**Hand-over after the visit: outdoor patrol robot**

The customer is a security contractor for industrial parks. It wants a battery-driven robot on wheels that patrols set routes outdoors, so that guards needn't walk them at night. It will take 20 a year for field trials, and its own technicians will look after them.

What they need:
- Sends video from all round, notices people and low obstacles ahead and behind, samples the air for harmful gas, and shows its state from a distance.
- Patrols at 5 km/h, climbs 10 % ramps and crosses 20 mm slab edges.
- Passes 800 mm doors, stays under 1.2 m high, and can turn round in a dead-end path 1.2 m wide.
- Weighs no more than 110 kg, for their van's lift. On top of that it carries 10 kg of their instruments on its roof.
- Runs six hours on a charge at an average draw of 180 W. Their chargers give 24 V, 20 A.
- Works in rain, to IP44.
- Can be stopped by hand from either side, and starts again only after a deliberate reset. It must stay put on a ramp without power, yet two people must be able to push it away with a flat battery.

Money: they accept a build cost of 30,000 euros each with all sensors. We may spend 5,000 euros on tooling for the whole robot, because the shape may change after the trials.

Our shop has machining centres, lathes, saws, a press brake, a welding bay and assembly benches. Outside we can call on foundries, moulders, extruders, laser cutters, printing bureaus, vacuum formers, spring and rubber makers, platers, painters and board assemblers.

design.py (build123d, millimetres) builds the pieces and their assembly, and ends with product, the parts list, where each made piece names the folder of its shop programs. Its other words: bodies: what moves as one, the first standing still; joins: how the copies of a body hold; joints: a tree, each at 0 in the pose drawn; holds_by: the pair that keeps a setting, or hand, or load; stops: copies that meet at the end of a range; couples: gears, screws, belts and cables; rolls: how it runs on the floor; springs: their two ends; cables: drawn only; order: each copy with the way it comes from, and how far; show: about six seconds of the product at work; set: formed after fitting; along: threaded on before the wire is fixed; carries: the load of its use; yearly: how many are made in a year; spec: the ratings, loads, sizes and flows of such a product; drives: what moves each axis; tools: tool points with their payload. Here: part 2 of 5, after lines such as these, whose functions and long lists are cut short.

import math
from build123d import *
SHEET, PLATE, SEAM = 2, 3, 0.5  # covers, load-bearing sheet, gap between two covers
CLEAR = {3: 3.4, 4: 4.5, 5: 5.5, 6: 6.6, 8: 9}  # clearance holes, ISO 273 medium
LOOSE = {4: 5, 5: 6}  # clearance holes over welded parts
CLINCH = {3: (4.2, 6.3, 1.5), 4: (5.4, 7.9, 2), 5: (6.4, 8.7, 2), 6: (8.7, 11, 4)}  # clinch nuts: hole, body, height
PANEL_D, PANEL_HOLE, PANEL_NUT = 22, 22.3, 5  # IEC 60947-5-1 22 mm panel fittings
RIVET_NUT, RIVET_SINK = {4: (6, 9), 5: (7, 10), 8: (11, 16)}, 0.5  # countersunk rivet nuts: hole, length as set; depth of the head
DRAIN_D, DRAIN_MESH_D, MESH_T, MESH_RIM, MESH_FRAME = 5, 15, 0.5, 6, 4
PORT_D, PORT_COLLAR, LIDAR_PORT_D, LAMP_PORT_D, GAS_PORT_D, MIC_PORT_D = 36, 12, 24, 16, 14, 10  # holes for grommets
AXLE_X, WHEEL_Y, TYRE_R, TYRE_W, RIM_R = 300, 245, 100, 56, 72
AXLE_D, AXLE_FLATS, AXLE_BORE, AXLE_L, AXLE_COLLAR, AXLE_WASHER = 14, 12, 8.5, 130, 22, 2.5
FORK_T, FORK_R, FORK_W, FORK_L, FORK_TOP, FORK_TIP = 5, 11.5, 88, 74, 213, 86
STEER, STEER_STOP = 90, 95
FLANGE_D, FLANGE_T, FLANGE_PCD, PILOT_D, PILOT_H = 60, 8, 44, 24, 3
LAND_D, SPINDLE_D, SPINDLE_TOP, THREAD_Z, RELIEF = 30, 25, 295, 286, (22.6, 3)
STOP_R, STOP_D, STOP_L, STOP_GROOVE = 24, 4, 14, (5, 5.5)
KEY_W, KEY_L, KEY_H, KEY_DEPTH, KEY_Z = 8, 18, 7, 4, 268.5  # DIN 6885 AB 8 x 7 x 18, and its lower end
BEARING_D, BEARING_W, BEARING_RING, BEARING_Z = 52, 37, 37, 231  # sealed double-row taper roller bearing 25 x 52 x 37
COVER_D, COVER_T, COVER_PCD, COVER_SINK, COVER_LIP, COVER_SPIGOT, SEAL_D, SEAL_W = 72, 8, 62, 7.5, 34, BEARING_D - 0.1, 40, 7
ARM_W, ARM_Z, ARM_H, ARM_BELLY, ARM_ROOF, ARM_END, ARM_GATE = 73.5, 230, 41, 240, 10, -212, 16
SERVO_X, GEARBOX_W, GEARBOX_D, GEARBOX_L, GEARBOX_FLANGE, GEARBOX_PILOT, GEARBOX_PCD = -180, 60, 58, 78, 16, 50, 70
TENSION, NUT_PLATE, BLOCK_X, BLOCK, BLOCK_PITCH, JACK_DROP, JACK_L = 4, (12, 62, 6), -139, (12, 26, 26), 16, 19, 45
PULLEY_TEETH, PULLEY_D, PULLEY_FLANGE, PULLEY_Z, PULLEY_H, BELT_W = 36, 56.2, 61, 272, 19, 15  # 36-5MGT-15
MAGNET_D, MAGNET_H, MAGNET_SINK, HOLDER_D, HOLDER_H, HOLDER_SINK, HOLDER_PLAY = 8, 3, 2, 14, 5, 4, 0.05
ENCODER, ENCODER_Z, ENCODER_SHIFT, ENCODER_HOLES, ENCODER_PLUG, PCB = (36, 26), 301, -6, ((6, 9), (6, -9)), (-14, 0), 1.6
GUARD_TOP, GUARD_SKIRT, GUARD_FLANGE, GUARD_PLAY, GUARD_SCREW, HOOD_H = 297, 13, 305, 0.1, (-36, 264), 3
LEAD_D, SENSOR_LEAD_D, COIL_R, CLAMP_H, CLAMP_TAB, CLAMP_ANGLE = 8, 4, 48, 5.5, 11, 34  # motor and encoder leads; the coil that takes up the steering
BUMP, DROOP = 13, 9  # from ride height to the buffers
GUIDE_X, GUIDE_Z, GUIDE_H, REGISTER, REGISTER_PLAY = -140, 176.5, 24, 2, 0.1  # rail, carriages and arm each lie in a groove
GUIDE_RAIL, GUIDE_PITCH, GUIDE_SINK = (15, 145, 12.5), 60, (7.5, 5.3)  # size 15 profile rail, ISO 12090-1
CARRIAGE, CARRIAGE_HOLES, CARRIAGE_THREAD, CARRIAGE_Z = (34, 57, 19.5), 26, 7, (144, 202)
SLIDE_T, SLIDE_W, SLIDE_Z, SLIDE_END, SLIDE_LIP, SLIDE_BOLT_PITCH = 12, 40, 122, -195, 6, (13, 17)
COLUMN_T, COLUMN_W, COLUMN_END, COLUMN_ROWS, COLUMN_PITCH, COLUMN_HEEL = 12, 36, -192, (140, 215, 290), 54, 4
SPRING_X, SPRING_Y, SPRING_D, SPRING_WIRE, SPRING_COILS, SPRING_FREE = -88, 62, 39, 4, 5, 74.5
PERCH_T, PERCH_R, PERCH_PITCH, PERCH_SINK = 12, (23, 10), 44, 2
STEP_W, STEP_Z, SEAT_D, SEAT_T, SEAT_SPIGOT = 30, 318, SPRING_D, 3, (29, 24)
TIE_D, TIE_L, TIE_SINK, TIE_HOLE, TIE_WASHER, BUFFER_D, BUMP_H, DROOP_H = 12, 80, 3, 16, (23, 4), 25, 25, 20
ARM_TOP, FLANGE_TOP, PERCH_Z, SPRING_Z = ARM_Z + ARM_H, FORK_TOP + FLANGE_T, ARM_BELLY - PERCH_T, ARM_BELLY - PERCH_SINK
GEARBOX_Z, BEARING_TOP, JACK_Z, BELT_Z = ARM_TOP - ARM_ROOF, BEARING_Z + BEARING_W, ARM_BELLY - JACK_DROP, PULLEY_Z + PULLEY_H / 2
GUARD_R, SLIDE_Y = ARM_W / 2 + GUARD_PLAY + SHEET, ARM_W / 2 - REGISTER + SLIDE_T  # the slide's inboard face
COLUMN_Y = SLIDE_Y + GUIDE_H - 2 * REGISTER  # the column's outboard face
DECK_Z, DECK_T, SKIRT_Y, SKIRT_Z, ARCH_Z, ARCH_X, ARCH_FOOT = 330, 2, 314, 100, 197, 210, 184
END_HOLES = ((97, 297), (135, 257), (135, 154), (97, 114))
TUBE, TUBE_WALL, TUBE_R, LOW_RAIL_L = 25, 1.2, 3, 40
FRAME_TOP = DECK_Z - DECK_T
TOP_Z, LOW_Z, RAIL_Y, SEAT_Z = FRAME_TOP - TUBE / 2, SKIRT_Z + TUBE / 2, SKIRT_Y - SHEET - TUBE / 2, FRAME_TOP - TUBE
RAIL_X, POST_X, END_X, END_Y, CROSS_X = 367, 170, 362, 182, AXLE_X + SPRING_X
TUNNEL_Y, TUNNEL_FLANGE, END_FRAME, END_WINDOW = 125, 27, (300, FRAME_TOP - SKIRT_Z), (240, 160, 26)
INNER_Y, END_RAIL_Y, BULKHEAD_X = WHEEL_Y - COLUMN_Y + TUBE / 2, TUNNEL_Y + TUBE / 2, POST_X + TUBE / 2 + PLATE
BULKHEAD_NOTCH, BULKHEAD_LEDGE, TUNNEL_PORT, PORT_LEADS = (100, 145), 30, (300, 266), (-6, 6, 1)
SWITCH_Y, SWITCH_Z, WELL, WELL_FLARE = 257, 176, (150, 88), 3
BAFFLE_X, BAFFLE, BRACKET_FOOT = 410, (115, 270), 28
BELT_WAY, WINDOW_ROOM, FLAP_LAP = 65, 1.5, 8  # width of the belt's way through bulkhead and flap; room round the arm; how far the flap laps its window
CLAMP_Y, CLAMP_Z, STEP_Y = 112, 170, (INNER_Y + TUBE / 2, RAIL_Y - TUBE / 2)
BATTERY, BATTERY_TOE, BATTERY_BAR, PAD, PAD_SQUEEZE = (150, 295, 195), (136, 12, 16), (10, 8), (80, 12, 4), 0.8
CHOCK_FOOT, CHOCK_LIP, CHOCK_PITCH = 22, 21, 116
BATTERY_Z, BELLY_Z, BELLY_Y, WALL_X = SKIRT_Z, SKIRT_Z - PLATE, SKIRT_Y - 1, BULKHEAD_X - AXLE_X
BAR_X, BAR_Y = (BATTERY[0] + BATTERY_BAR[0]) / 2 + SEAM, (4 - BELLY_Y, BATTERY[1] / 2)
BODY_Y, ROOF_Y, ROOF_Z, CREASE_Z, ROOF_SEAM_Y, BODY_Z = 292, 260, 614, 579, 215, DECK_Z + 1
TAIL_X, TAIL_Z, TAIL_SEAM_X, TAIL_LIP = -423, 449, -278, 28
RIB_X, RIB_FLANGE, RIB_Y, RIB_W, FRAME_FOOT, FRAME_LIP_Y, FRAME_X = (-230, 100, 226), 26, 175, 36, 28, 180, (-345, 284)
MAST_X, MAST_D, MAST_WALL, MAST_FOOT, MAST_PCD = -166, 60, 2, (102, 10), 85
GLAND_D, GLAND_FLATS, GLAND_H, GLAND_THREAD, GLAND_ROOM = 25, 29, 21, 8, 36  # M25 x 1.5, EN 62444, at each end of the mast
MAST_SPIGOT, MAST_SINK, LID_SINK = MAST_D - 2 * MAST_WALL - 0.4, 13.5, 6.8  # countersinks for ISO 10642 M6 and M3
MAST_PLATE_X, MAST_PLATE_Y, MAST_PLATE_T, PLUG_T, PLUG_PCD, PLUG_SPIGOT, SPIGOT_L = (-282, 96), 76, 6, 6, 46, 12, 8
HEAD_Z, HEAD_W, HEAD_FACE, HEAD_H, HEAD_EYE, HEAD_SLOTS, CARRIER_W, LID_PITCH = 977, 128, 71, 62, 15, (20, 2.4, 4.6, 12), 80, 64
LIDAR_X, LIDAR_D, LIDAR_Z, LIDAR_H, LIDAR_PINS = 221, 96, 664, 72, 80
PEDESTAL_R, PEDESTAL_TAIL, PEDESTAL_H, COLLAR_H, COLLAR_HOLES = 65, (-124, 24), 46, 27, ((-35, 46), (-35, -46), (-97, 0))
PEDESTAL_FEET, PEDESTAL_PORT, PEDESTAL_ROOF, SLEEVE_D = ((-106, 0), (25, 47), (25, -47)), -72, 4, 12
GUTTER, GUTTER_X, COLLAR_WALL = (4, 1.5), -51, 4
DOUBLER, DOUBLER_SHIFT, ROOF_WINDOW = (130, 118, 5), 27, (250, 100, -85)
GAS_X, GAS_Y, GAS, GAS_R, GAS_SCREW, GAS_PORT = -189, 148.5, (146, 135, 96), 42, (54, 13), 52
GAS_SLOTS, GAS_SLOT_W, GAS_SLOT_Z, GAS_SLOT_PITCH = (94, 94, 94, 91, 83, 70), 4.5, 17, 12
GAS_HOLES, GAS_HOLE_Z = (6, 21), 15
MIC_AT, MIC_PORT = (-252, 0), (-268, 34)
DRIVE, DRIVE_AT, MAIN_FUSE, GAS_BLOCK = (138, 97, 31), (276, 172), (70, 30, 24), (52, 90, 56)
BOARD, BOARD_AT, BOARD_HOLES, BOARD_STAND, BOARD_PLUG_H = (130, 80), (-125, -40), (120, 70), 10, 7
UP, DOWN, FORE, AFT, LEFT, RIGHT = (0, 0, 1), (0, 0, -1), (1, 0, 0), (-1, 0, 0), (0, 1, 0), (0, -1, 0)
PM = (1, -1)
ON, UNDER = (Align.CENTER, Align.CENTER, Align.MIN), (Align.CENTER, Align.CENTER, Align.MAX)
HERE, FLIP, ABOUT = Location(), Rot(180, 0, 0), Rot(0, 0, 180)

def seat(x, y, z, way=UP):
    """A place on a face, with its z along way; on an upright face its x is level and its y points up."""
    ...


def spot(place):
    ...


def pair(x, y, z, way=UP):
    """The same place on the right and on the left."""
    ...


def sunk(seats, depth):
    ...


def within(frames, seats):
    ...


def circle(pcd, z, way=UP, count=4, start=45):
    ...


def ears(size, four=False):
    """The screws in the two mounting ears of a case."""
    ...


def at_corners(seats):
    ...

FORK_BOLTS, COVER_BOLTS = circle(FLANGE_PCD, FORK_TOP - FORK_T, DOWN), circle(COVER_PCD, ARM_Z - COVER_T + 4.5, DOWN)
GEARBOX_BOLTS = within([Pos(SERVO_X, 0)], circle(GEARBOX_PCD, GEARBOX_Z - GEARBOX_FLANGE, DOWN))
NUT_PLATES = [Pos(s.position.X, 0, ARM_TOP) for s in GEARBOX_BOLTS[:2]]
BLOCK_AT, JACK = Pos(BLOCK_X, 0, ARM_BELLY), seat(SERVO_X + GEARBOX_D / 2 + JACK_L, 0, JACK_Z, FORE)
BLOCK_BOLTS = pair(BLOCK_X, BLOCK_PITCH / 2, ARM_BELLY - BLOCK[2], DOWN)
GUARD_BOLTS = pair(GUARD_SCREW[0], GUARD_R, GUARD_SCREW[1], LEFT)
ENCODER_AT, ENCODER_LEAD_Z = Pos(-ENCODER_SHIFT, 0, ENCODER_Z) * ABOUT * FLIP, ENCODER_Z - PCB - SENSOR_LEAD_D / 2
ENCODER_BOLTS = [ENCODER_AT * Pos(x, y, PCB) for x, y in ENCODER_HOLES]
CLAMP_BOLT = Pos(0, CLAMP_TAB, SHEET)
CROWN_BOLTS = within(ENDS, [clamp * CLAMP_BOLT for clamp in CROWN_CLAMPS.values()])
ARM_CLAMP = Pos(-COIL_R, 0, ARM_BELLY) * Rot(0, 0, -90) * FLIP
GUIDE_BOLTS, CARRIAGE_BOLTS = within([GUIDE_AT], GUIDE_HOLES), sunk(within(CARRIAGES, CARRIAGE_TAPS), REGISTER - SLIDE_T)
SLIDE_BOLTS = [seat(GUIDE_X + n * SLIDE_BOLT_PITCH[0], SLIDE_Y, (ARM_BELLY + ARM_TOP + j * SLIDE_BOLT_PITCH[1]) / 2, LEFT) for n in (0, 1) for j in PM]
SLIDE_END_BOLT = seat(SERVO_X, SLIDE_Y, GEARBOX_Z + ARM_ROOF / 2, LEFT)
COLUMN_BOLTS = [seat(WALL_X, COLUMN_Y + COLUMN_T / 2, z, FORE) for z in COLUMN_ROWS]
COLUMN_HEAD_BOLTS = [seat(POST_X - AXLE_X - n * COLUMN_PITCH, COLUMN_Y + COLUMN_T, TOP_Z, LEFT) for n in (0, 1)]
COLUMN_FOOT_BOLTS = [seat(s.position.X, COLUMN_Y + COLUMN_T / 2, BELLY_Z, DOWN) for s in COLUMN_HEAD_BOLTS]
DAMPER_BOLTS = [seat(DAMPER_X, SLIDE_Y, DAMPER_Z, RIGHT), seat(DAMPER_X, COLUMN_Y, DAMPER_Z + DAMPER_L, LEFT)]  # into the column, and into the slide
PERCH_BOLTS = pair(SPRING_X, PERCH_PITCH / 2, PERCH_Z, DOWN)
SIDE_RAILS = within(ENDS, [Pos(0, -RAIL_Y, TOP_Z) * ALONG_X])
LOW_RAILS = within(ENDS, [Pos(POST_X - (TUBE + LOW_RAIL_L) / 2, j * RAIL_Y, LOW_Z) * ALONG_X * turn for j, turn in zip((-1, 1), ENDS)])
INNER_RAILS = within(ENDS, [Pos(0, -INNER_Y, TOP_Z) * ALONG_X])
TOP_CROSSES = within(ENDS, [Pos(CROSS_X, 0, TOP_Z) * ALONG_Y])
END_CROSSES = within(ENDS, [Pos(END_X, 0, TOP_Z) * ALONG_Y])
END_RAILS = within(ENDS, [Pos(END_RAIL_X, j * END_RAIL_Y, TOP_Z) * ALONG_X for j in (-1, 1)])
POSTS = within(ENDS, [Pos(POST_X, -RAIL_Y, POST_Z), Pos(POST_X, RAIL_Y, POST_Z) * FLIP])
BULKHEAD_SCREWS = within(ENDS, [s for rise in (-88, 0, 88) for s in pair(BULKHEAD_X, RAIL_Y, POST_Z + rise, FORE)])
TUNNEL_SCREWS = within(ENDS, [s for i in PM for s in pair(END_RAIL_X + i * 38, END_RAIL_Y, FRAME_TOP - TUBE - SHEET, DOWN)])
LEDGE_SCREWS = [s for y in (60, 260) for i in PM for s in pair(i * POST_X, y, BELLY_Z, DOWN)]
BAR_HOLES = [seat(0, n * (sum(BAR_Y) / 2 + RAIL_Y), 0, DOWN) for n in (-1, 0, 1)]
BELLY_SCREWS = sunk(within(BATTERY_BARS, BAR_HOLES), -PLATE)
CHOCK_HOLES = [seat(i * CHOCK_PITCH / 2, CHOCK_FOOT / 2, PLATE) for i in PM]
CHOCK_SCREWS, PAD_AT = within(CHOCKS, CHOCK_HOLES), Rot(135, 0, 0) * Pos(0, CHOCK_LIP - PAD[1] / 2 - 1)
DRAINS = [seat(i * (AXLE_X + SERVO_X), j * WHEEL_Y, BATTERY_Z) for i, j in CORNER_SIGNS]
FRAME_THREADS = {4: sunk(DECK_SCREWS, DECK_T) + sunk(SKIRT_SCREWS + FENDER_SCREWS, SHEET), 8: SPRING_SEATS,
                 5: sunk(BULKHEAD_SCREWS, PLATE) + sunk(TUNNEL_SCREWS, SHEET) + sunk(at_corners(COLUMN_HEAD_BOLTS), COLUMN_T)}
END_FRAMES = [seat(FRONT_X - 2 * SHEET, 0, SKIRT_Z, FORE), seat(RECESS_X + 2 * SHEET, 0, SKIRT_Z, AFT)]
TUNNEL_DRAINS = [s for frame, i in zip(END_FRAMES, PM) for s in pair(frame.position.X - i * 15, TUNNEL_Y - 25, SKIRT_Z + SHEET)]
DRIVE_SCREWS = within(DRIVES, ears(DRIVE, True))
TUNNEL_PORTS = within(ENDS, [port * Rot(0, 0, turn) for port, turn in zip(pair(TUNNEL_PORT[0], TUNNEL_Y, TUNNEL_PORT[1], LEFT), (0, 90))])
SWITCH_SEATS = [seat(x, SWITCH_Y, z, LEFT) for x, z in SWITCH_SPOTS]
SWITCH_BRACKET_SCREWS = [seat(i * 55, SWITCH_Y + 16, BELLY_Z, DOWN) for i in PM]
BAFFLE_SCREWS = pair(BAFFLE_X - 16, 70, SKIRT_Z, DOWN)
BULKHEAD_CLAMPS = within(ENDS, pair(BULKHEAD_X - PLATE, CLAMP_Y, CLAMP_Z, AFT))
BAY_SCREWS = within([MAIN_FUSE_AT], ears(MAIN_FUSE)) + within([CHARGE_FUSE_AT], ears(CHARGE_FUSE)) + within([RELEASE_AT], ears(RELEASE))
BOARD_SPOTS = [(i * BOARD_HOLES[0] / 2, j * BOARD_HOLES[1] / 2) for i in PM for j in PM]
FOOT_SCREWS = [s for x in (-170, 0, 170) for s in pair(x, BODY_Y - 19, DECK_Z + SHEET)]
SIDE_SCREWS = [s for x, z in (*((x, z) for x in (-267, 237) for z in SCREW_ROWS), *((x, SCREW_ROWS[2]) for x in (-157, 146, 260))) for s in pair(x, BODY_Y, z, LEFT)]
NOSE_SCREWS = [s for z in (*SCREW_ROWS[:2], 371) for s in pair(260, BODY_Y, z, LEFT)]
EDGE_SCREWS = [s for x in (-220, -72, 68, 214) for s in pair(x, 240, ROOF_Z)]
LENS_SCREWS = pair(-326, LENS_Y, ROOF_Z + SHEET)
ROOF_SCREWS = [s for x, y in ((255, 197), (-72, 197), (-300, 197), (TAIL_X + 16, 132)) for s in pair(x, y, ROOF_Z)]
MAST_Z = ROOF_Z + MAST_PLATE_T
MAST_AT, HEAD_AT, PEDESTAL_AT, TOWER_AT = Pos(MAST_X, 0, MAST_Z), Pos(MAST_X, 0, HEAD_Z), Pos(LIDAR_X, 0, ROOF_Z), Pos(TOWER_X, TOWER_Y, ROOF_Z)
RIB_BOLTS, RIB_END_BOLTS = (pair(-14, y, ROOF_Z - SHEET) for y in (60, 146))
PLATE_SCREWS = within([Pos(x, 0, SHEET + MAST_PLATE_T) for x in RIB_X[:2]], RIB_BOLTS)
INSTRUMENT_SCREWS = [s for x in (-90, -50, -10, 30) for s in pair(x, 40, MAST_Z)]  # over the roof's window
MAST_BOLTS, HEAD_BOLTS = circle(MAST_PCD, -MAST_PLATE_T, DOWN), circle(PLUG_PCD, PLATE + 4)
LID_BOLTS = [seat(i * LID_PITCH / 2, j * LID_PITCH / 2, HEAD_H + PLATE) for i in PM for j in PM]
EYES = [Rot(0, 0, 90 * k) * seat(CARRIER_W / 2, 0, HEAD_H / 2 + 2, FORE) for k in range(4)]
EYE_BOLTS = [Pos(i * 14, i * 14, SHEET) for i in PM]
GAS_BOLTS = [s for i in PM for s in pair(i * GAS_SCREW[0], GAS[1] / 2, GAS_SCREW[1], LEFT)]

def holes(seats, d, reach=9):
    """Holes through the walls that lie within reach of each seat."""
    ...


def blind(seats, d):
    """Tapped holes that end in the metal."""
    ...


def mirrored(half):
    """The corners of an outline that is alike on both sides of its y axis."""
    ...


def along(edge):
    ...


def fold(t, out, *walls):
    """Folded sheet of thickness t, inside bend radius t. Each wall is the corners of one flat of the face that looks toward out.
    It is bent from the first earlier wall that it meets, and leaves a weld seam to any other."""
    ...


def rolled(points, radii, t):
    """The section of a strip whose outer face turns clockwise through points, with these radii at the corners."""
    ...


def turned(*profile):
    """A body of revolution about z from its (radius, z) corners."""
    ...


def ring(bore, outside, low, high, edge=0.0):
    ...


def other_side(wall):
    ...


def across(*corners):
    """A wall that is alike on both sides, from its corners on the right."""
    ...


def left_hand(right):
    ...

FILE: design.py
# ---------------------------------------------------------------- roof equipment
def teardrop(inset=0):
    """Plan of the lidar's pedestal: a round front and a narrow, flat back."""
    r, (x, y) = PEDESTAL_R - inset, (PEDESTAL_TAIL[0] + inset, PEDESTAL_TAIL[1] - 0.7 * inset)
    touch = Vector(r, 0).rotate(Axis.Z, math.degrees(math.atan2(y, x) - math.acos(r / math.hypot(x, y))))
    with BuildSketch() as plan:
        with BuildLine():
            Polyline(touch, (x, y), (x, -y), (touch.X, -touch.Y))
            ThreePointArc((touch.X, -touch.Y), (r, 0), touch)
        make_face()
        fillet(plan.vertices().group_by(Axis.X)[0], 4)
    return plan.sketch


def make_pedestal():
    top = LIDAR_Z - ROOF_Z
    with BuildPart() as pedestal:
        extrude(teardrop(), PEDESTAL_H, UP)
        extrude(teardrop(3), PEDESTAL_H - PEDESTAL_ROOF, UP, mode=Mode.SUBTRACT)
        with Locations((0, 0, PEDESTAL_H)):
            Cylinder(LIDAR_D / 2 - 1, top - PEDESTAL_H, align=ON)
        with Locations(*PEDESTAL_FEET, *COLLAR_HOLES):
            Cylinder(8, PEDESTAL_H, align=ON)
        with Locations(*[(i * LIDAR_PINS / 2, 0, top) for i in PM]):
            Cone(2, 1.6, 3, align=ON)  # clock the lidar
        holes([Pos(x, y) for x, y in PEDESTAL_FEET] + [Pos(x, y, PEDESTAL_H) for x, y in COLLAR_HOLES], 5, 10)  # M4 inserts
        holes([Pos(0, 0, top)], SLEEVE_D + 0.3, 10)
        with Locations((PEDESTAL_PORT, 0, PEDESTAL_H)):  # the cable's grommet stands on a boss, above the water
            Cylinder(LIDAR_PORT_D / 2 + 4, SHEET, align=ON)
            Cylinder(LIDAR_PORT_D / 2 + 2, PEDESTAL_ROOF, align=UNDER, mode=Mode.SUBTRACT)
        holes([Pos(PEDESTAL_PORT, 0, PEDESTAL_H)], LIDAR_PORT_D)
        with BuildSketch(Plane.XY.offset(PEDESTAL_H)):  # a gutter round the lidar, which drains to the left under the collar
            Circle(LIDAR_D / 2 + GUTTER[0] - 1)
            Circle(LIDAR_D / 2 - 1, mode=Mode.SUBTRACT)
            with Locations((GUTTER_X, 0)):
                Rectangle(GUTTER[0], PEDESTAL_R, align=(Align.CENTER, Align.MIN))
        extrude(amount=-GUTTER[1], mode=Mode.SUBTRACT)
        with Locations((GUTTER_X, 0, 0)):  # weep hole
            Box(2 * GUTTER[0], PEDESTAL_R, 2 * GUTTER[1], align=(Align.CENTER, Align.MIN, Align.MIN), mode=Mode.SUBTRACT)
    return pedestal.part


def collar_rooms():
    """Room for the lidar's cable, and the hollow of the collar's front."""
    with BuildSketch() as hollow:
        Circle(PEDESTAL_R - COLLAR_WALL)
        with Locations((COLLAR_HOLES[0][0] + 8, 0)):
            Rectangle(2 * PEDESTAL_R, 2 * PEDESTAL_R, align=(Align.MAX, Align.CENTER), mode=Mode.SUBTRACT)
        fillet(hollow.vertices(), 7)
    return Pos(PEDESTAL_PORT + 13, 0) * RectangleRounded(62, 60, 8), hollow.sketch


def make_collar():
    rooms = collar_rooms()
    with BuildPart() as collar:
        extrude(teardrop(), COLLAR_H, UP)
        chamfer(collar.edges().group_by(Axis.Z)[-1], 0.4)
        Hole(LIDAR_D / 2 + 1)
        for room in rooms:
            extrude(room, COLLAR_H - COLLAR_WALL, UP, mode=Mode.SUBTRACT)
        with Locations(*COLLAR_HOLES):
            Hole(CLEAR[4] / 2)
    return collar.part


def make_mast_plate():
    """About the mast's axis."""
    with BuildPart() as plate:
        with BuildSketch():
            with Locations((MAST_PLATE_X[0] - MAST_X, 0)):
                RectangleRounded(MAST_PLATE_X[1] - MAST_PLATE_X[0], 2 * MAST_PLATE_Y, 4, align=(Align.MIN, Align.CENTER))
            Circle(GLAND_ROOM / 2, mode=Mode.SUBTRACT)
        extrude(amount=-MAST_PLATE_T)
        holes(within([MAST_AT.inverse()], PLATE_SCREWS), LOOSE[5])
        holes(within([MAST_AT.inverse()], INSTRUMENT_SCREWS), 6)  # tapped M6 for the customer's instruments
        holes([Pos(MIC_PORT[0] - MAST_X, MIC_PORT[1])], MIC_PORT_D)
        with Locations(*MAST_BOLTS):
            CounterSinkHole(CLEAR[6] / 2, MAST_SINK / 2, counter_sink_angle=90)
    return plate.part


def make_mast_foot():
    d, t = MAST_FOOT
    spigot, bore = MAST_SPIGOT / 2, GLAND_D / 2  # tapped for the lower gland
    with BuildPart() as foot:
        add(turned((bore, 0), (d / 2, 0), (d / 2, t - 1), (d / 2 - 1, t), (spigot, t), (spigot, t + SPIGOT_L - 1), (spigot - 1, t + SPIGOT_L), (bore, t + SPIGOT_L)))
        holes(MAST_BOLTS, 6, 2 * t)  # tapped M6
    return foot.part


MAST_L = HEAD_Z - PLUG_T - MAST_Z - MAST_FOOT[1]


def make_mast_tube():
    return ring(MAST_D - 2 * MAST_WALL, MAST_D, 0, MAST_L)


def make_mast_plug():
    """Shuts the mast: the upper gland seals on its top, and the head's screws don't break through it."""
    spigot, bore, low = MAST_SPIGOT / 2, GLAND_D / 2, -PLUG_T - PLUG_SPIGOT
    with BuildPart() as plug:
        add(turned((bore, 0), (bore, low), (spigot - 1, low), (spigot, low + 1), (spigot, -PLUG_T), (MAST_D / 2, -PLUG_T), (MAST_D / 2, 0)))
        blind(circle(PLUG_PCD, 0), 4)
    return plug.part


def octagon(inset=0):
    flat, face = HEAD_W / 2 - inset, HEAD_FACE / 2 - inset * math.tan(math.pi / 8)
    return [tuple(Vector(flat, j * face).rotate(Axis.Z, 90 * k))[:2] for k in range(4) for j in (-1, 1)]


def make_head_wall():
    """Half of the head: two faces with a lens hole, two corners with vent slots."""
    plan = [Vector(p) for p in octagon()[:5]]
    plan[0], plan[4] = plan[0] + along(plan[:2]), plan[4] - along(plan[3:])
    length, width, pitch, count = HEAD_SLOTS
    with BuildPart() as wall:
        add(fold(SHEET, FORE, *[[a, b, b + (0, 0, HEAD_H), a + (0, 0, HEAD_H)] for a, b in zip(plan, plan[1:])]))
        holes([eye * Pos(0, 0, (HEAD_W - CARRIER_W) / 2) for eye in EYES[:2]], HEAD_EYE)
        with BuildSketch(*[Plane(Rot(0, 0, a) * seat((HEAD_W + HEAD_FACE) / 8**0.5, 0, HEAD_H / 2 + 1, FORE)) for a in (45, 135)]):
            with GridLocations(0, pitch, 1, count):
                SlotOverall(length, width)
        extrude(amount=-SHEET, mode=Mode.SUBTRACT)
    return wall.part


def make_head_floor():
    with BuildPart() as floor:
        with BuildSketch() as plan:
            Polygon(*octagon(SHEET + 0.1), align=None)
            fillet(plan.vertices(), 2 * SHEET)
            Circle(GLAND_ROOM / 2, mode=Mode.SUBTRACT)
        extrude(amount=PLATE)
        holes(HEAD_BOLTS, CLEAR[4])
        holes(circle((HEAD_W + CARRIER_W) / 2, 0, start=0), DRAIN_D)
    return floor.part


def make_head_lid():
    with BuildPart() as lid:
        with BuildSketch(Plane.XY.offset(HEAD_H)) as plan:
            Polygon(*octagon(), align=None)
            fillet(plan.vertices(), 2 * SHEET)
            Circle(6, mode=Mode.SUBTRACT)  # antenna leads
        extrude(amount=PLATE)
        with Locations(*LID_BOLTS):
            CounterSinkHole(CLEAR[3] / 2, LID_SINK / 2, counter_sink_angle=90)
    return lid.part


def make_camera_carrier():
    with BuildPart() as carrier:
        with BuildSketch(Plane.XY.offset(PLATE)):
            RectangleRounded(CARRIER_W, CARRIER_W, 6)
        extrude(amount=HEAD_H - PLATE)
        with BuildSketch(Plane.XY.offset(PLATE + 4)):
            RectangleRounded(CARRIER_W - 12, CARRIER_W - 12, 3)
            with GridLocations(LID_PITCH, LID_PITCH, 2, 2):
                Circle(6, mode=Mode.SUBTRACT)
        extrude(amount=HEAD_H, mode=Mode.SUBTRACT)
        holes([HERE], GLAND_ROOM)
        holes(HEAD_BOLTS, CLEAR[4])
        holes(LID_BOLTS, 4, PLATE + 8)  # M3 inserts
        holes(EYES, 16)
        holes(within(EYES, EYE_BOLTS), 2.3)
    return carrier.part


def make_gas_cover():
    length, width, height = GAS
    with BuildPart() as cover:
        with BuildSketch(Plane.YZ):
            add(rolled([(-width / 2, 0), (-width / 2, height), (width / 2, height), (width / 2, 0)], (2 * SHEET, GAS_R), SHEET))
        extrude(amount=length / 2, both=True)
        holes(GAS_BOLTS, CLEAR[4])
    return cover.part


def gas_end(rows):
    """An end plate of a gas housing, with these rows of slots."""
    gap = SHEET + 0.1
    with BuildPart() as end:
        with BuildSketch() as face:
            Rectangle(GAS[1] - 2 * gap, GAS[2] - gap, align=(Align.CENTER, Align.MIN))
            inner, outer = face.vertices().group_by(Axis.Y)[-1].sort_by(Axis.X)
            fillet(outer, GAS_R - gap)
            fillet(face.vertices().sort_by_distance(inner)[0], SHEET)
            for row in rows:
                with Locations(((GAS_SLOTS[row] - GAS_SLOTS[0]) / 2 - 2, GAS_SLOT_Z + row * GAS_SLOT_PITCH)):
                    SlotOverall(GAS_SLOTS[row], GAS_SLOT_W, mode=Mode.SUBTRACT)
        extrude(amount=SHEET)
    return end.part


def make_gas_grille():
    return gas_end(range(len(GAS_SLOTS)))


def make_gas_front():
    with BuildPart() as front:
        add(gas_end(range(1, len(GAS_SLOTS))))  # the upper slots
        holes([Pos(y, GAS_HOLE_Z) for y in GAS_HOLES], GAS_SLOT_W)
    return front.part


def make_gas_base():
    x, y = GAS[0] / 2 - 7, GAS[1] / 2 - SHEET
    side = [(x, y, 0), (-x, y, 0), (-x, y, 2 * GAS_SCREW[1]), (x, y, 2 * GAS_SCREW[1])]
    with BuildPart() as base:
        add(fold(SHEET, DOWN, across(*side[:2]), side, other_side(side)))
        holes(GAS_BOLTS, CLINCH[4][0])
        holes(ears(GAS_BLOCK), CLEAR[4])
        holes([Pos(i * GAS_PORT, 0) for i in PM], GAS_PORT_D)
    return base.part


# ---------------------------------------------------------------- frame and tunnels
TUBES = {"Side rail": (2 * RAIL_X, SIDE_RAILS), "Low rail": (LOW_RAIL_L, LOW_RAILS), "Inner rail": (2 * CROSS_X - TUBE, INNER_RAILS),
         "End rail": (END_X - CROSS_X - TUBE, END_RAILS), "Top cross": (2 * RAIL_Y - TUBE, TOP_CROSSES), "End cross": (2 * END_Y, END_CROSSES),
         "Post": (SEAT_Z - SKIRT_Z, POSTS)}  # length and places


def on_tube(seats, length, place):
    """Those of the seats that lie on this tube."""
    spots = [(place.inverse() * s).position for s in seats]
    return [s for s, p in zip(seats, spots) if max(abs(p.X), abs(p.Y)) < TUBE / 2 + 0.1 and abs(p.Z) < length / 2]


def tube(name):
    """Square tube along z, with countersunk holes for the rivet nuts of all its places."""
    length, places = TUBES[name]
    own = lambda seats: list({spot(s): s for p in places for s in within([p.inverse()], on_tube(seats, length, p))}.values())
    with BuildPart() as bar:
        with BuildSketch():
            RectangleRounded(TUBE, TUBE, TUBE_R)
            RectangleRounded(TUBE - 2 * TUBE_WALL, TUBE - 2 * TUBE_WALL, TUBE_R - TUBE_WALL, mode=Mode.SUBTRACT)
        extrude(amount=length / 2, both=True)
        for size, seats in FRAME_THREADS.items():
            for mouth in own(seats):
                with Locations(mouth):
                    CounterSinkHole(RIVET_NUT[size][0] / 2, RIVET_NUT[size][0] / 2 + RIVET_SINK, 2 * TUBE_WALL, 90)
    return bar.part


def make_side_rail():
    return tube("Side rail")


def make_low_rail():
    return tube("Low rail")


def make_inner_rail():
    return tube("Inner rail")


def make_end_rail():
    return tube("End rail")


def make_top_cross():
    """Stepped from below over each wheel arm; the step plates and their welds close the steps. The springs bear inboard of them."""
    with BuildPart() as cross:
        add(tube("Top cross"))
        with Locations(*[(0, STEP_Z - TOP_Z, j * (STEP_Y[0] + RAIL_Y) / 2) for j in PM]):
            Box(2 * TUBE, TUBE, RAIL_Y - STEP_Y[0], align=(Align.CENTER, Align.MAX, Align.CENTER), mode=Mode.SUBTRACT)
    return cross.part


def make_step_plate():
    with BuildPart() as plate:
        Box(STEP_W, STEP_Y[1] - STEP_Y[0], SHEET, align=UNDER)
    return plate.part


def make_end_cross():
    return tube("End cross")


def make_post():
    return tube("Post")


WINDOW = (ARM_W / 2 + WINDOW_ROOM, JACK_Z - DROOP - 6, BELT_Z + BELT_W / 2 + BUMP + 3)  # half its width, its bottom and its top


def make_bulkhead():
    """The wall behind a pair of wheels, with a window for each arm, its belt and its jack screw. It carries the guides' columns, and its ledge
    the belly plate; the cables' notch is open at the top, so that it comes out downward with the harness in place."""
    (notch, notch_z), rails, reach, relief = BULKHEAD_NOTCH, SEAT_Z - SEAM, STEP_Y[1] - SEAM, 5
    edge, near, far = SKIRT_Y - SHEET - SEAM, INNER_Y - TUBE / 2 - SEAM, STEP_Y[0] + SEAM
    half = [(reach, SKIRT_Z), (reach, SKIRT_Z + 8), (reach + relief, SKIRT_Z + 8), (reach + relief, SKIRT_Z), (edge, SKIRT_Z), (edge, rails),
            (reach, rails), (reach, FRAME_TOP), (far, FRAME_TOP), (far, rails), (near, rails), (near, FRAME_TOP)]
    (wide, low, top), sill, lintel = WINDOW, ARM_BELLY - DROOP - 3, ARM_TOP + BUMP + 4
    rim, tip, foot = BULKHEAD_X - BULKHEAD_LEDGE, AXLE_X + COLUMN_END, WHEEL_Y - COLUMN_Y - COLUMN_T / 2
    ledge = [(BULKHEAD_X, reach), (rim, reach), (rim, foot + 20), (tip, foot + 10), (tip, foot - 10), (rim, foot - 20)]  # with a tongue under each column
    with BuildPart() as bulkhead:
        add(fold(PLATE, FORE, across(*[(BULKHEAD_X, y, z) for y, z in half]), across(*[(x, y, SKIRT_Z) for x, y in ledge])))
        with BuildSketch(Plane(seat(BULKHEAD_X, 0, notch_z, FORE))):
            RectangleRounded(2 * notch, FRAME_TOP, 15, align=(Align.CENTER, Align.MIN))
        with BuildSketch(*map(Plane, pair(BULKHEAD_X, WHEEL_Y, 0, FORE))) as window:
            Polygon(*mirrored([(5, low), (5, sill), (wide, sill), (wide, lintel), (BELT_WAY / 2, lintel), (BELT_WAY / 2, top)]), align=None)
            fillet(window.vertices(), 2)
        extrude(amount=-PLATE, mode=Mode.SUBTRACT)
        holes(BULKHEAD_SCREWS + at_corners(COLUMN_BOLTS + COLUMN_FOOT_BOLTS), LOOSE[5])
        holes(LEDGE_SCREWS, CLINCH[5][0])
        holes(within(BULKHEAD_CLAMPS, [CLAMP_BOLT]), CLINCH[4][0])
    return bulkhead.part


def make_splash_flap():
    """A closed collar on the arm, which slides on the bulkhead and covers its window all through the travel. The belt passes it inside the guard."""
    wide, low, neck = WINDOW[0] + FLAP_LAP, WINDOW[1] - BUMP - 4, WHEEL_Y - STEP_Y[0] - 1
    shoulder, top = SEAT_Z - BUMP - 4, FRAME_TOP - BUMP - SEAM
    with BuildPart() as flap:
        with BuildSketch():
            Polygon(*mirrored([(wide, low), (wide, shoulder), (neck, shoulder), (neck, top)]), align=None)
            Polygon(*mirrored([(ARM_W / 2, ARM_BELLY), (ARM_W / 2, ARM_TOP), (BELT_WAY / 2, ARM_TOP), (BELT_WAY / 2, GUARD_TOP - SHEET)]), align=None, mode=Mode.SUBTRACT)
            with Locations((0, JACK_Z)):
                Circle(CLEAR[6] / 2, mode=Mode.SUBTRACT)
        extrude(amount=SHEET)
    return flap.part


def tunnel(end, turn):
    """The channel between two wheels, from the bulkhead to x = end; turn places it."""
    start, top = BULKHEAD_X, FRAME_TOP - TUBE - SHEET
    line = lambda y, z: [(start, y, z), (end, y, z)]
    wall = line(TUNNEL_Y, SKIRT_Z) + line(TUNNEL_Y, top)[::-1]
    flange = line(TUNNEL_Y, top) + line(TUNNEL_Y + TUNNEL_FLANGE, top)[::-1]
    with BuildPart() as channel:
        add(fold(SHEET, DOWN, across(*wall[:2]), wall, other_side(wall), flange, other_side(flange)))
        holes(TUNNEL_SCREWS, LOOSE[5])
        holes(DRIVE_SCREWS, CLINCH[4][0])
        holes(TUNNEL_PORTS, PORT_D)
        holes(within([turn], TUNNEL_DRAINS), DRAIN_D)
    return channel.part

def make_front_tunnel():
    with BuildPart() as channel:
        add(tunnel(END_FRAMES[0].position.X, HERE))
        holes(BAFFLE_SCREWS, CLEAR[4])
    return channel.part


def make_rear_tunnel():
    return tunnel(-END_FRAMES[1].position.X, ABOUT)


def tunnel_flap(end):
    """Carries a tunnel's wall on up to the deck, against the tyres' spray."""
    start = BULKHEAD_X
    with BuildPart() as flap:
        with BuildSketch(Plane.XZ):
            with Locations((start, FRAME_TOP)):
                Rectangle(end - start, TUBE + 14, align=(Align.MIN, Align.MAX))
            with Locations((CROSS_X, TOP_Z), (END_X, TOP_Z)):
                Rectangle(TUBE, TUBE, mode=Mode.SUBTRACT)
        extrude(amount=SHEET / 2, both=True)
    return flap.part


def make_front_flap():
    return tunnel_flap(END_FRAMES[0].position.X)


def make_rear_flap():
    return tunnel_flap(-END_FRAMES[1].position.X)


def make_end_frame():
    with BuildPart() as frame:
        with BuildSketch():
            RectangleRounded(*END_FRAME, 5, align=(Align.CENTER, Align.MIN))
            with Locations((0, END_WINDOW[2])):
                RectangleRounded(*END_WINDOW[:2], 10, align=(Align.CENTER, Align.MIN), mode=Mode.SUBTRACT)
            with Locations(*[(j * y, z - SKIRT_Z) for y, z in END_HOLES for j in PM]):
                Circle(CLINCH[4][0] / 2, mode=Mode.SUBTRACT)
        extrude(amount=SHEET)
    return frame.part


def make_switch_bracket():
    """Stands on the belly plate, at the back of the well in the left skirt."""
    x, back, top = WELL[0] / 2 + 2, SWITCH_Y - PLATE, SWITCH_Z + WELL[1] / 2 + 2
    heel = [(x, back, BATTERY_Z), (-x, back, BATTERY_Z)]
    with BuildPart() as bracket:
        add(fold(PLATE, RIGHT, [*heel, (-x, back, top), (x, back, top)], [*heel, (-x, SWITCH_Y + BRACKET_FOOT, BATTERY_Z), (x, SWITCH_Y + BRACKET_FOOT, BATTERY_Z)]))
        holes(SWITCH_SEATS, PANEL_HOLE)
        holes(SWITCH_BRACKET_SCREWS, CLINCH[4][0])
    return bracket.part


def make_baffle():
    """Stands behind the front skirt's slots: air goes over it, and rain runs down it to the drains."""
    (y, top), low = BAFFLE, SKIRT_Z + SHEET
    with BuildPart() as baffle:
        add(fold(SHEET, FORE, across((BAFFLE_X, y, top), (BAFFLE_X, y, low)), across((BAFFLE_X, y, low), (BAFFLE_X - BRACKET_FOOT, y, low))))
        holes(BAFFLE_SCREWS, CLINCH[4][0])
    return baffle.part


def make_belly_plate():
    with BuildPart() as plate:
        with BuildSketch(Plane.XY.offset(BELLY_Z)):
            RectangleRounded(2 * (BULKHEAD_X - 1), 2 * BELLY_Y, 2)
        extrude(amount=PLATE)
        holes(BELLY_SCREWS, CLEAR[5])
        holes(LEDGE_SCREWS + at_corners(COLUMN_FOOT_BOLTS), LOOSE[5])
        holes(CHOCK_SCREWS, CLINCH[5][0])
        holes(BAY_SCREWS, CLINCH[4][0])
        holes(SWITCH_BRACKET_SCREWS, CLEAR[4])
        holes(DRAINS, DRAIN_D)
    return plate.part


BAR_L, BAR_MITRE = BAR_Y[1] - BAR_Y[0], 20


def make_battery_guide():
    """The battery slides out between two of these, to the right, once that skirt and that chock are off. Its mitred ends lead the battery in."""
    w, h = BATTERY_BAR
    lean = w / 2 * math.tan(math.radians(BAR_MITRE))
    with BuildPart() as bar:
        with BuildSketch():
            Polygon((w / 2, -BAR_L / 2 - lean), (w / 2, BAR_L / 2 + lean), (-w / 2, BAR_L / 2 - lean), (-w / 2, lean - BAR_L / 2), align=None)
        extrude(amount=h)
        holes(BAR_HOLES, 5, h)  # tapped M5
    return bar.part


def make_battery_pad():
    with BuildPart() as pad:
        Box(*PAD, align=ON)  # squeezed by PAD_SQUEEZE between chock and battery
    return pad.part


def make_battery_chock():
    """Its lip leans over the battery's sloping toe: screwed down, it presses the battery onto the plate and against the other chock."""
    x, lean = BATTERY_TOE[0] / 2, CHOCK_LIP / math.sqrt(2)
    heel = [(x, 0, 0), (-x, 0, 0)]
    with BuildPart() as chock:
        add(fold(PLATE, DOWN, [*heel, (-x, CHOCK_FOOT, 0), (x, CHOCK_FOOT, 0)], [*heel, (-x, -lean, lean), (x, -lean, lean)]))
        holes(CHOCK_HOLES, CLEAR[5])
    return chock.part


# ---------------------------------------------------------------- wheel corner
def make_fork_leg():
    """Half of a fork. The two halves meet under the spindle's flange, round its pilot, and shut the stop dowel in from below."""
    flat, z = FORK_W / 2, FORK_TIP + FORK_L / 2
    with BuildPart() as leg:
        with BuildSketch(Plane.YZ):
            add(rolled([(-flat, FORK_TIP), (-flat, FORK_TOP), (-0.1, FORK_TOP)], (FORK_R,), FORK_T))
        extrude(amount=FORK_L / 2, both=True)
        with BuildSketch(Plane.XZ):
            with Locations((0, z)):
                Circle(FORK_L / 2)
                Rectangle(FORK_L, FORK_TOP, align=(Align.CENTER, Align.MIN))
            with Locations((0, TYRE_R + AXLE_D / 2)):
                RectangleRounded(AXLE_FLATS + 0.2, 40, 2, align=(Align.CENTER, Align.MAX), mode=Mode.SUBTRACT)  # takes the axle's flats
        extrude(amount=FORK_W, both=True, mode=Mode.INTERSECT)
        holes([Pos(0, 0, FORK_TOP)], PILOT_D + 0.2)
        holes(FORK_BOLTS, CLEAR[6])
        holes(CROWN_BOLTS, 4)  # tapped M4 for the lead's clamp
    return leg.part


def make_spindle():
    journal, land, flange, pilot, recess = (d / 2 for d in (SPINDLE_D, LAND_D, FLANGE_D, PILOT_D, HOLDER_D))
    low, neck, floor = FORK_TOP - PILOT_H, THREAD_Z - RELIEF[1], SPINDLE_TOP - HOLDER_SINK
    with BuildPart() as spindle:
        add(turned((0, low), (pilot - 0.5, low), (pilot, low + 0.5), (pilot, FORK_TOP), (flange, FORK_TOP), (flange, FLANGE_TOP - 0.5), (flange - 0.5, FLANGE_TOP),
                   (land, FLANGE_TOP), (land, BEARING_Z - 1), (land - 0.4, BEARING_Z), (journal, BEARING_Z), (journal, neck), (RELIEF[0] / 2, neck),
                   (RELIEF[0] / 2, THREAD_Z), (journal, THREAD_Z), (journal, SPINDLE_TOP - 1), (journal - 1, SPINDLE_TOP), (recess, SPINDLE_TOP), (recess, floor), (0, floor)))
        with BuildSketch(Plane(seat(journal - KEY_DEPTH, 0, KEY_Z + KEY_L, FORE))):
            SlotOverall(2 * KEY_L, KEY_W, rotation=90)  # open at the top
        extrude(amount=KEY_H, mode=Mode.SUBTRACT)
        holes(FORK_BOLTS, 6, FORK_T + FLANGE_T + 1)  # tapped M6
        holes([Pos(STOP_R, 0, FORK_TOP)], STOP_D, FLANGE_T + 1)  # reamed for the stop dowel
    return spindle.part


def make_magnet_holder():
    """Centres the encoder's magnet on the spindle, and keeps it off the steel."""
    r, cup, floor = (HOLDER_D - HOLDER_PLAY) / 2, MAGNET_D / 2 + HOLDER_PLAY, HOLDER_H - MAGNET_SINK
    return turned((0, 0), (r, 0), (r, HOLDER_H - 0.3), (r - 0.3, HOLDER_H), (cup, HOLDER_H), (cup, floor), (0, floor))


def make_nut_plate():
    """Takes two of the gearbox's screws, and slides with them in a groove of the arm."""
    with BuildPart() as plate:
        Box(*NUT_PLATE, align=UNDER)
        holes(within([NUT_PLATES[0].inverse()], GEARBOX_BOLTS), 5, ARM_H)  # tapped M5
    return plate.part


def make_tension_block():
    """Its jack screw pushes the gearbox along the arm's slots."""
    with BuildPart() as block:
        Box(*BLOCK, align=UNDER)
        holes(within([BLOCK_AT.inverse()], BLOCK_BOLTS), CLEAR[4], BLOCK[2] + 1)
        holes([seat(0, 0, -JACK_DROP, FORE)], 6)  # tapped M6
    return block.part


def stop_arc():
    """The middle of the groove in which the stop dowel runs."""
    sweep = STEER_STOP - math.degrees((STOP_GROOVE[0] - STOP_D) / 2 / STOP_R)
    return Edge.make_circle(STOP_R, start_angle=-sweep, end_angle=sweep)


def make_seal_cover():
    low, spigot, seal, lip = ARM_Z - COVER_T, COVER_SPIGOT / 2, SEAL_D / 2, COVER_LIP / 2
    with BuildPart() as cover:
        add(turned((lip, low), (COVER_D / 2, low), (COVER_D / 2, ARM_Z), (spigot, ARM_Z), (spigot, BEARING_Z - 0.3), (spigot - 0.3, BEARING_Z),
                   (seal + 0.5, BEARING_Z), (seal, ARM_Z), (seal, ARM_Z - SEAL_W), (lip, ARM_Z - SEAL_W)))
        with BuildSketch(Plane.XY.offset(low)):
            SlotArc(stop_arc(), STOP_GROOVE[0])
        extrude(amount=STOP_GROOVE[1], mode=Mode.SUBTRACT)
        with Locations(*circle(COVER_PCD, low, DOWN)):
            CounterBoreHole(CLEAR[4] / 2, COVER_SINK / 2, COVER_BOLTS[0].position.Z - low)
    return cover.part


ARM_POCKETS = [(-58, 19, 32, 24), (-58, -19, 32, 24), (-94, 0, 30, 30), (-124, 0, 13, 30)]  # middle, length and width
ARM_POCKET_DEPTH, GEARBOX_POCKET = 26, (GEARBOX_W + TENSION + 2, GEARBOX_W + 2)
BELLY_TAPS = {4: sunk(BLOCK_BOLTS, BLOCK[2]) + sunk([ARM_CLAMP * CLAMP_BOLT], SHEET), 6: sunk(PERCH_BOLTS, PERCH_T)}
SIDE_TAPS = {d: [side for s in seats for side in pair(s.position.X, ARM_W / 2, s.position.Z, LEFT)]
             for d, seats in ((4, GUARD_BOLTS[1:]), (6, SLIDE_BOLTS))}  # on both sides, so that one arm serves all corners


def arm_plan():
    wide = ARM_W / 2
    with BuildSketch() as plan:
        with BuildLine():
            Polyline((0, wide), (ARM_END, wide), (ARM_END, -wide), (0, -wide))
            ThreePointArc((0, -wide), (wide, 0), (0, wide))
        make_face()
        fillet(plan.vertices().group_by(Axis.X)[0], 2)
    return plan.sketch


def gearbox_pocket():
    """It runs out at the arm's end."""
    return Pos(SERVO_X - 5, 0) * RectangleRounded(GEARBOX_POCKET[0] + 10, GEARBOX_POCKET[1], 6)


def shaft_gate():
    return Pos(ARM_END, 0) * RectangleRounded(2 * ARM_GATE, ARM_GATE, 6)


def nut_grooves():
    return [Pos(plate.position.X, 0) * RectangleRounded(NUT_PLATE[0] + TENSION + 1, ARM_W + 14, 7) for plate in NUT_PLATES]


def make_wheel_arm():
    """Its flat top shuts the belt guard from below; its belly leaves room for the lead's coil round the head. The servo leaves by its open end."""
    plan, pocket, gate, grooves = arm_plan(), gearbox_pocket(), shaft_gate(), nut_grooves()
    with BuildPart() as arm:
        extrude(Pos(0, 0, ARM_BELLY) * plan, ARM_TOP - ARM_BELLY, UP)
        with Locations((0, 0, ARM_Z)):
            Cylinder(ARM_W / 2, ARM_BELLY - ARM_Z, align=ON)
        add(turned((0, ARM_Z), (BEARING_D / 2 + 0.5, ARM_Z), (BEARING_D / 2, ARM_Z + 0.5), (BEARING_D / 2, BEARING_TOP), (BEARING_D / 2 - 3, BEARING_TOP),
                   (BEARING_D / 2 - 3, ARM_TOP), (0, ARM_TOP)), mode=Mode.SUBTRACT)  # N7 for the bearing
        extrude(Pos(0, 0, ARM_BELLY) * pocket, GEARBOX_Z - ARM_BELLY, UP, mode=Mode.SUBTRACT)
        extrude(Pos(0, 0, ARM_TOP) * gate, ARM_ROOF, DOWN, mode=Mode.SUBTRACT)
        for groove in grooves:
            extrude(Pos(0, 0, ARM_TOP) * groove, NUT_PLATE[2], DOWN, mode=Mode.SUBTRACT)
        with BuildSketch(Plane.XY.offset(ARM_BELLY)):
            for x, y, length, width in ARM_POCKETS:
                with Locations((x, y)):
                    RectangleRounded(length, width, 5.5)
        extrude(amount=ARM_POCKET_DEPTH, mode=Mode.SUBTRACT)
        with BuildSketch(Plane.XY.offset(ARM_TOP)):  # slots, to tension the belt
            with Locations((SERVO_X, 0)):
                SlotCenterToCenter(TENSION, GEARBOX_PILOT + 0.2)
            with Locations(*[(s.position.X, s.position.Y) for s in GEARBOX_BOLTS]):
                SlotCenterToCenter(TENSION, CLEAR[5])
        extrude(amount=-ARM_ROOF, mode=Mode.SUBTRACT)
        blind(circle(COVER_PCD, ARM_Z, DOWN), 4)
        for d, mouths in (*BELLY_TAPS.items(), *SIDE_TAPS.items()):
            blind(mouths, d)
        holes([SLIDE_END_BOLT], 5, 2 * ARM_W)  # tapped M5 from both sides
    return arm.part


def slide_outline():
    """In x and z: a leg for the carriages, and a head that reaches back along the arm."""
    front, rear, top, low = GUIDE_X + SLIDE_W / 2, GUIDE_X - SLIDE_W / 2, ARM_TOP + SLIDE_LIP, ARM_BELLY - SLIDE_LIP
    knee = (rear, low - (rear - SLIDE_END))
    with BuildSketch() as outline:
        Polygon((front, SLIDE_Z), (front, top), (SLIDE_END, top), (SLIDE_END, low), knee, (rear, SLIDE_Z), align=None)
        corners = outline.vertices().sort_by_distance((*knee, 0))
        fillet(corners[1:], 2)
        fillet(outline.vertices().sort_by_distance((*knee, 0))[0], 25)
    return outline.sketch


def register(width, start, end):
    """An upright groove for the rail or the carriages, in x and z; it runs out below start."""
    return Pos(GUIDE_X, (start + end) / 2) * RectangleRounded(width + REGISTER_PLAY, end - start + 14, 6.5)


def slide_grooves():
    """For the arm in its outboard face, and for the carriages in its inboard face."""
    return (Pos((SLIDE_END + GUIDE_X + SLIDE_W / 2) / 2, (ARM_BELLY + ARM_TOP) / 2) * RectangleRounded(GUIDE_X + SLIDE_W / 2 - SLIDE_END + 14, ARM_TOP - ARM_BELLY + REGISTER_PLAY, 6.5),
            register(CARRIAGE[0], SLIDE_Z, CARRIAGE_Z[1] + CARRIAGE[1] / 2))


def upright(sketch, y):
    """A sketch in x and z, stood at this y."""
    return Plane.XZ.offset(-y) * sketch


def make_right_slide():
    """Joins the arm to its two carriages. The walls of its grooves take the moment of the wheel's load."""
    outline, (arm, carriages) = slide_outline(), slide_grooves()
    with BuildPart() as slide:
        extrude(upright(outline, SLIDE_Y), SLIDE_T, RIGHT)
        extrude(upright(arm, SLIDE_Y - SLIDE_T), REGISTER, LEFT, mode=Mode.SUBTRACT)
        extrude(upright(carriages, SLIDE_Y), REGISTER, RIGHT, mode=Mode.SUBTRACT)
        holes(CARRIAGE_BOLTS, CLEAR[4], SLIDE_T)
        holes(SLIDE_BOLTS, CLEAR[6], SLIDE_T)
        holes([SLIDE_END_BOLT], CLEAR[5], SLIDE_T)
        holes(DAMPER_BOLTS[1:], 6, GUIDE_H + SLIDE_T)  # tapped M6
    return slide.part


def make_left_slide():
    return left_hand(make_right_slide())


COLUMN_TAPS = sunk(COLUMN_BOLTS, PLATE) + sunk(COLUMN_FOOT_BOLTS, 2 * PLATE)


def column_outline():
    """In x and z: its foot reaches back under the damper and its head along the inner rail; its heel clears the bulkhead's bend."""
    front, low, top, lug = WALL_X - PLATE, SKIRT_Z + PLATE, FRAME_TOP - 1, TUBE - PLATE
    rear = front - COLUMN_W
    waist = [(rear, top - lug - (rear - COLUMN_END)), (rear, low + lug + (rear - COLUMN_END))]
    with BuildSketch() as outline:
        Polygon((front - COLUMN_HEEL, low), (front, low + COLUMN_HEEL), (front, top), (COLUMN_END, top), (COLUMN_END, top - lug), *waist, (COLUMN_END, low + lug), (COLUMN_END, low), align=None)
        fillet(outline.vertices().group_by(Axis.X)[0], 3)
        fillet([outline.vertices().sort_by_distance((*corner, 0))[0] for corner in waist], 48)
    return outline.sketch


def column_groove():
    return register(GUIDE_RAIL[0], GUIDE_Z - GUIDE_RAIL[1] / 2, GUIDE_Z + GUIDE_RAIL[1] / 2)


def make_right_column():
    """Carries a guide's rail. It is screwed to the bulkhead along its edge, to the inner rail at its head and to ledge and belly plate at its foot."""
    outline, groove = column_outline(), column_groove()
    with BuildPart() as column:
        extrude(upright(outline, COLUMN_Y), COLUMN_T, LEFT)
        extrude(upright(groove, COLUMN_Y), REGISTER, LEFT, mode=Mode.SUBTRACT)
        holes(COLUMN_HEAD_BOLTS, LOOSE[5], COLUMN_T)
        holes(GUIDE_BOLTS, 4, GUIDE_H + COLUMN_T)  # tapped M4
        holes(DAMPER_BOLTS[:1], 6, GUIDE_H + COLUMN_T)  # tapped M6
        blind(COLUMN_TAPS, 5)
    return column.part


def make_left_column():
    return left_hand(make_right_column())


def perch_plan():
    (big, small), tail = PERCH_R, -PERCH_PITCH / 2
    lean = math.degrees(math.asin((big - small) / (SPRING_Y - tail)))
    a, b = (Vector(0, y) + Vector(r, 0).rotate(Axis.Z, -lean) for y, r in ((SPRING_Y, big), (tail, small)))
    with BuildSketch() as plan:
        with BuildLine():
            Line(b, a)
            ThreePointArc(a, (0, SPRING_Y + big), (-a.X, a.Y))
            Line((-a.X, a.Y), (-b.X, b.Y))
            ThreePointArc((-b.X, b.Y), (0, tail - small), b)
        make_face()
    return plan.sketch


def make_spring_perch():
    """Stands out inboard from under the arm, so that spring and tie lie beside the belt. The spring's seat drains round the tie."""
    with BuildPart() as perch:
        extrude(perch_plan(), PERCH_T, DOWN)
        with Locations((0, SPRING_Y)):
            CounterBoreHole(TIE_HOLE / 2, (SPRING_D + 1) / 2, PERCH_SINK)
        holes(pair(0, PERCH_PITCH / 2, 0), CLEAR[6], PERCH_T)
    return perch.part


def make_spring_seat():
    (d, h), bore, recess = SEAT_SPIGOT, CLEAR[8] / 2, TIE_D / 2 + 0.1
    end = SEAT_T + h
    return turned((bore, 0), (SEAT_D / 2, 0), (SEAT_D / 2, SEAT_T), (d / 2, SEAT_T), (d / 2, end - 1), (d / 2 - 1, end), (recess, end), (recess, end - TIE_SINK), (bore, end - TIE_SINK))


SPRING_L = SEAT_Z - SEAT_T - SPRING_Z


def make_spring():
    return ring(SPRING_D - 2 * SPRING_WIRE, SPRING_D, 0, SPRING_L)


def make_belt_guard():
    """Shuts belt, bearing and encoder in on the wheel's side of the bulkhead. Its skirt round the arm's head centres the encoder on the spindle,
    and its open end closes on the splash flap. With its two screws out it lifts over the magnet and slides off endwise."""
    rear, inside = WALL_X + SHEET, GUARD_R - SHEET

    def plan(r):
        with BuildSketch() as outline:
            Circle(r)
            Rectangle(-rear, 2 * r, align=(Align.MAX, Align.CENTER))
        return outline.sketch

    outside, room, ledge = plan(GUARD_R), plan(inside), plan(BELT_WAY / 2)
    with BuildPart() as guard:
        extrude(Pos(0, 0, GUARD_TOP) * outside, GUARD_TOP - ARM_TOP + GUARD_SKIRT, DOWN)
        with Locations((0, 0, GUARD_TOP)):  # the encoder's turret
            Cylinder(GUARD_R, ENCODER_Z + HOOD_H - GUARD_TOP, align=ON)
        with Locations((rear, 0, GUARD_TOP)):
            Box(SHEET, 2 * GUARD_R, GUARD_FLANGE - GUARD_TOP, align=(Align.MIN, Align.CENTER, Align.MIN))
        with Locations(*[(s.position.X, s.position.Y, ENCODER_Z) for s in ENCODER_BOLTS]):
            Cylinder(3.5, 2 * HOOD_H, align=ON)
        extrude(Pos(0, 0, ARM_TOP) * room, GUARD_SKIRT, DOWN, mode=Mode.SUBTRACT)
        extrude(Pos(0, 0, ARM_TOP) * ledge, SHEET, UP, mode=Mode.SUBTRACT)
        extrude(Pos(0, 0, ARM_TOP + SHEET) * room, GUARD_TOP - ARM_TOP - 2 * SHEET, UP, mode=Mode.SUBTRACT)
        with Locations((0, 0, ENCODER_Z)):
            Cylinder(inside, ENCODER_Z - GUARD_TOP + SHEET, align=UNDER, mode=Mode.SUBTRACT)
        holes(GUARD_BOLTS, CLEAR[4])
        holes(ENCODER_BOLTS, 1.7, 7)
        holes([seat(GUARD_R, 0, ENCODER_LEAD_Z, FORE)], SENSOR_LEAD_D + 0.3, 2 * SHEET)  # the encoder's lead is potted in here
    return guard.part


def circuit_board(size, spots, d):
    with BuildPart() as board:
        Box(*size, PCB, align=ON)
        with Locations(*spots):
            Hole(d / 2)
    return board.part


def make_encoder_board():
    return circuit_board(ENCODER, ENCODER_HOLES, 2.4)


def make_io_board():
    return circuit_board(BOARD, BOARD_SPOTS, 3.2)


# ---------------------------------------------------------------- inside the body
def make_right_frame():
    y, top, rear, front = SHEET - BODY_Y, ROOF_Z - SHEET, TAIL_SEAM_X + 1, FRAME_X[1]
    line = lambda y, z: [(rear, y, z), (front, y, z)]
    crease, edge = line(y, CREASE_Z - 1), line(1 - ROOF_Y, top)
    lip = [(FRAME_X[0], 1 - ROOF_Y, top), edge[1], (front, -FRAME_LIP_Y, top), (FRAME_X[0], -FRAME_LIP_Y, top)]
    bevel = Edge.make_line(crease[0], edge[0])
    with BuildPart() as frame:
        add(fold(SHEET, RIGHT, line(y, DECK_Z) + crease[::-1], line(y, DECK_Z) + line(y + FRAME_FOOT, DECK_Z)[::-1], crease + edge[::-1], lip))
        for a, b in zip(RIB_X, RIB_X[1:]):
            with BuildSketch(Plane(seat((a + b) / 2 - 1, y, (DECK_Z + CREASE_Z) / 2, RIGHT))):
                RectangleRounded(b - a - 36, CREASE_Z - DECK_Z - 56, 20)
            with BuildSketch(Plane(seat((a + b) / 2 - 1, bevel.center().Y, bevel.center().Z, tuple(Vector(FORE).cross(bevel % 0))))):
                SlotOverall(b - a - 36, 24)
            extrude(amount=-SHEET, mode=Mode.SUBTRACT)
        holes(SIDE_SCREWS + NOSE_SCREWS + EDGE_SCREWS + LENS_SCREWS + ROOF_SCREWS, CLINCH[4][0])
        holes(FOOT_SCREWS, LOOSE[4])
    return frame.part


def make_left_frame():
    return left_hand(make_right_frame())


def make_rib():
    y, top, low = BODY_Y - 2 * SHEET, ROOF_Z - SHEET, DECK_Z + 10
    half = [(RIB_Y, top), (RIB_Y, top - 7), (ROOF_Y - 1, top - 7), (y, CREASE_Z - 6), (y, low), (y - RIB_W, low), (y - RIB_W, CREASE_Z - 45), (y - 2 * RIB_W, top - 45)]
    with BuildPart() as rib:
        add(fold(SHEET, FORE, across(*[(0, y, z) for y, z in half]), across((0, RIB_Y, top), (-RIB_FLANGE, RIB_Y, top))))
        holes(RIB_BOLTS, CLINCH[5][0])
        holes(RIB_END_BOLTS, CLINCH[4][0])
    return rib.part


def make_roof_doubler():
    """Lies under the signal tower, and takes a push on it out to the frame's lip, the rib and the tail."""
    with BuildPart() as doubler:
        with BuildSketch():
            with Locations((0, DOUBLER_SHIFT)):
                RectangleRounded(*DOUBLER[:2], 8)
            Circle(PANEL_HOLE / 2, mode=Mode.SUBTRACT)
        extrude(amount=-DOUBLER[2])
    return doubler.part
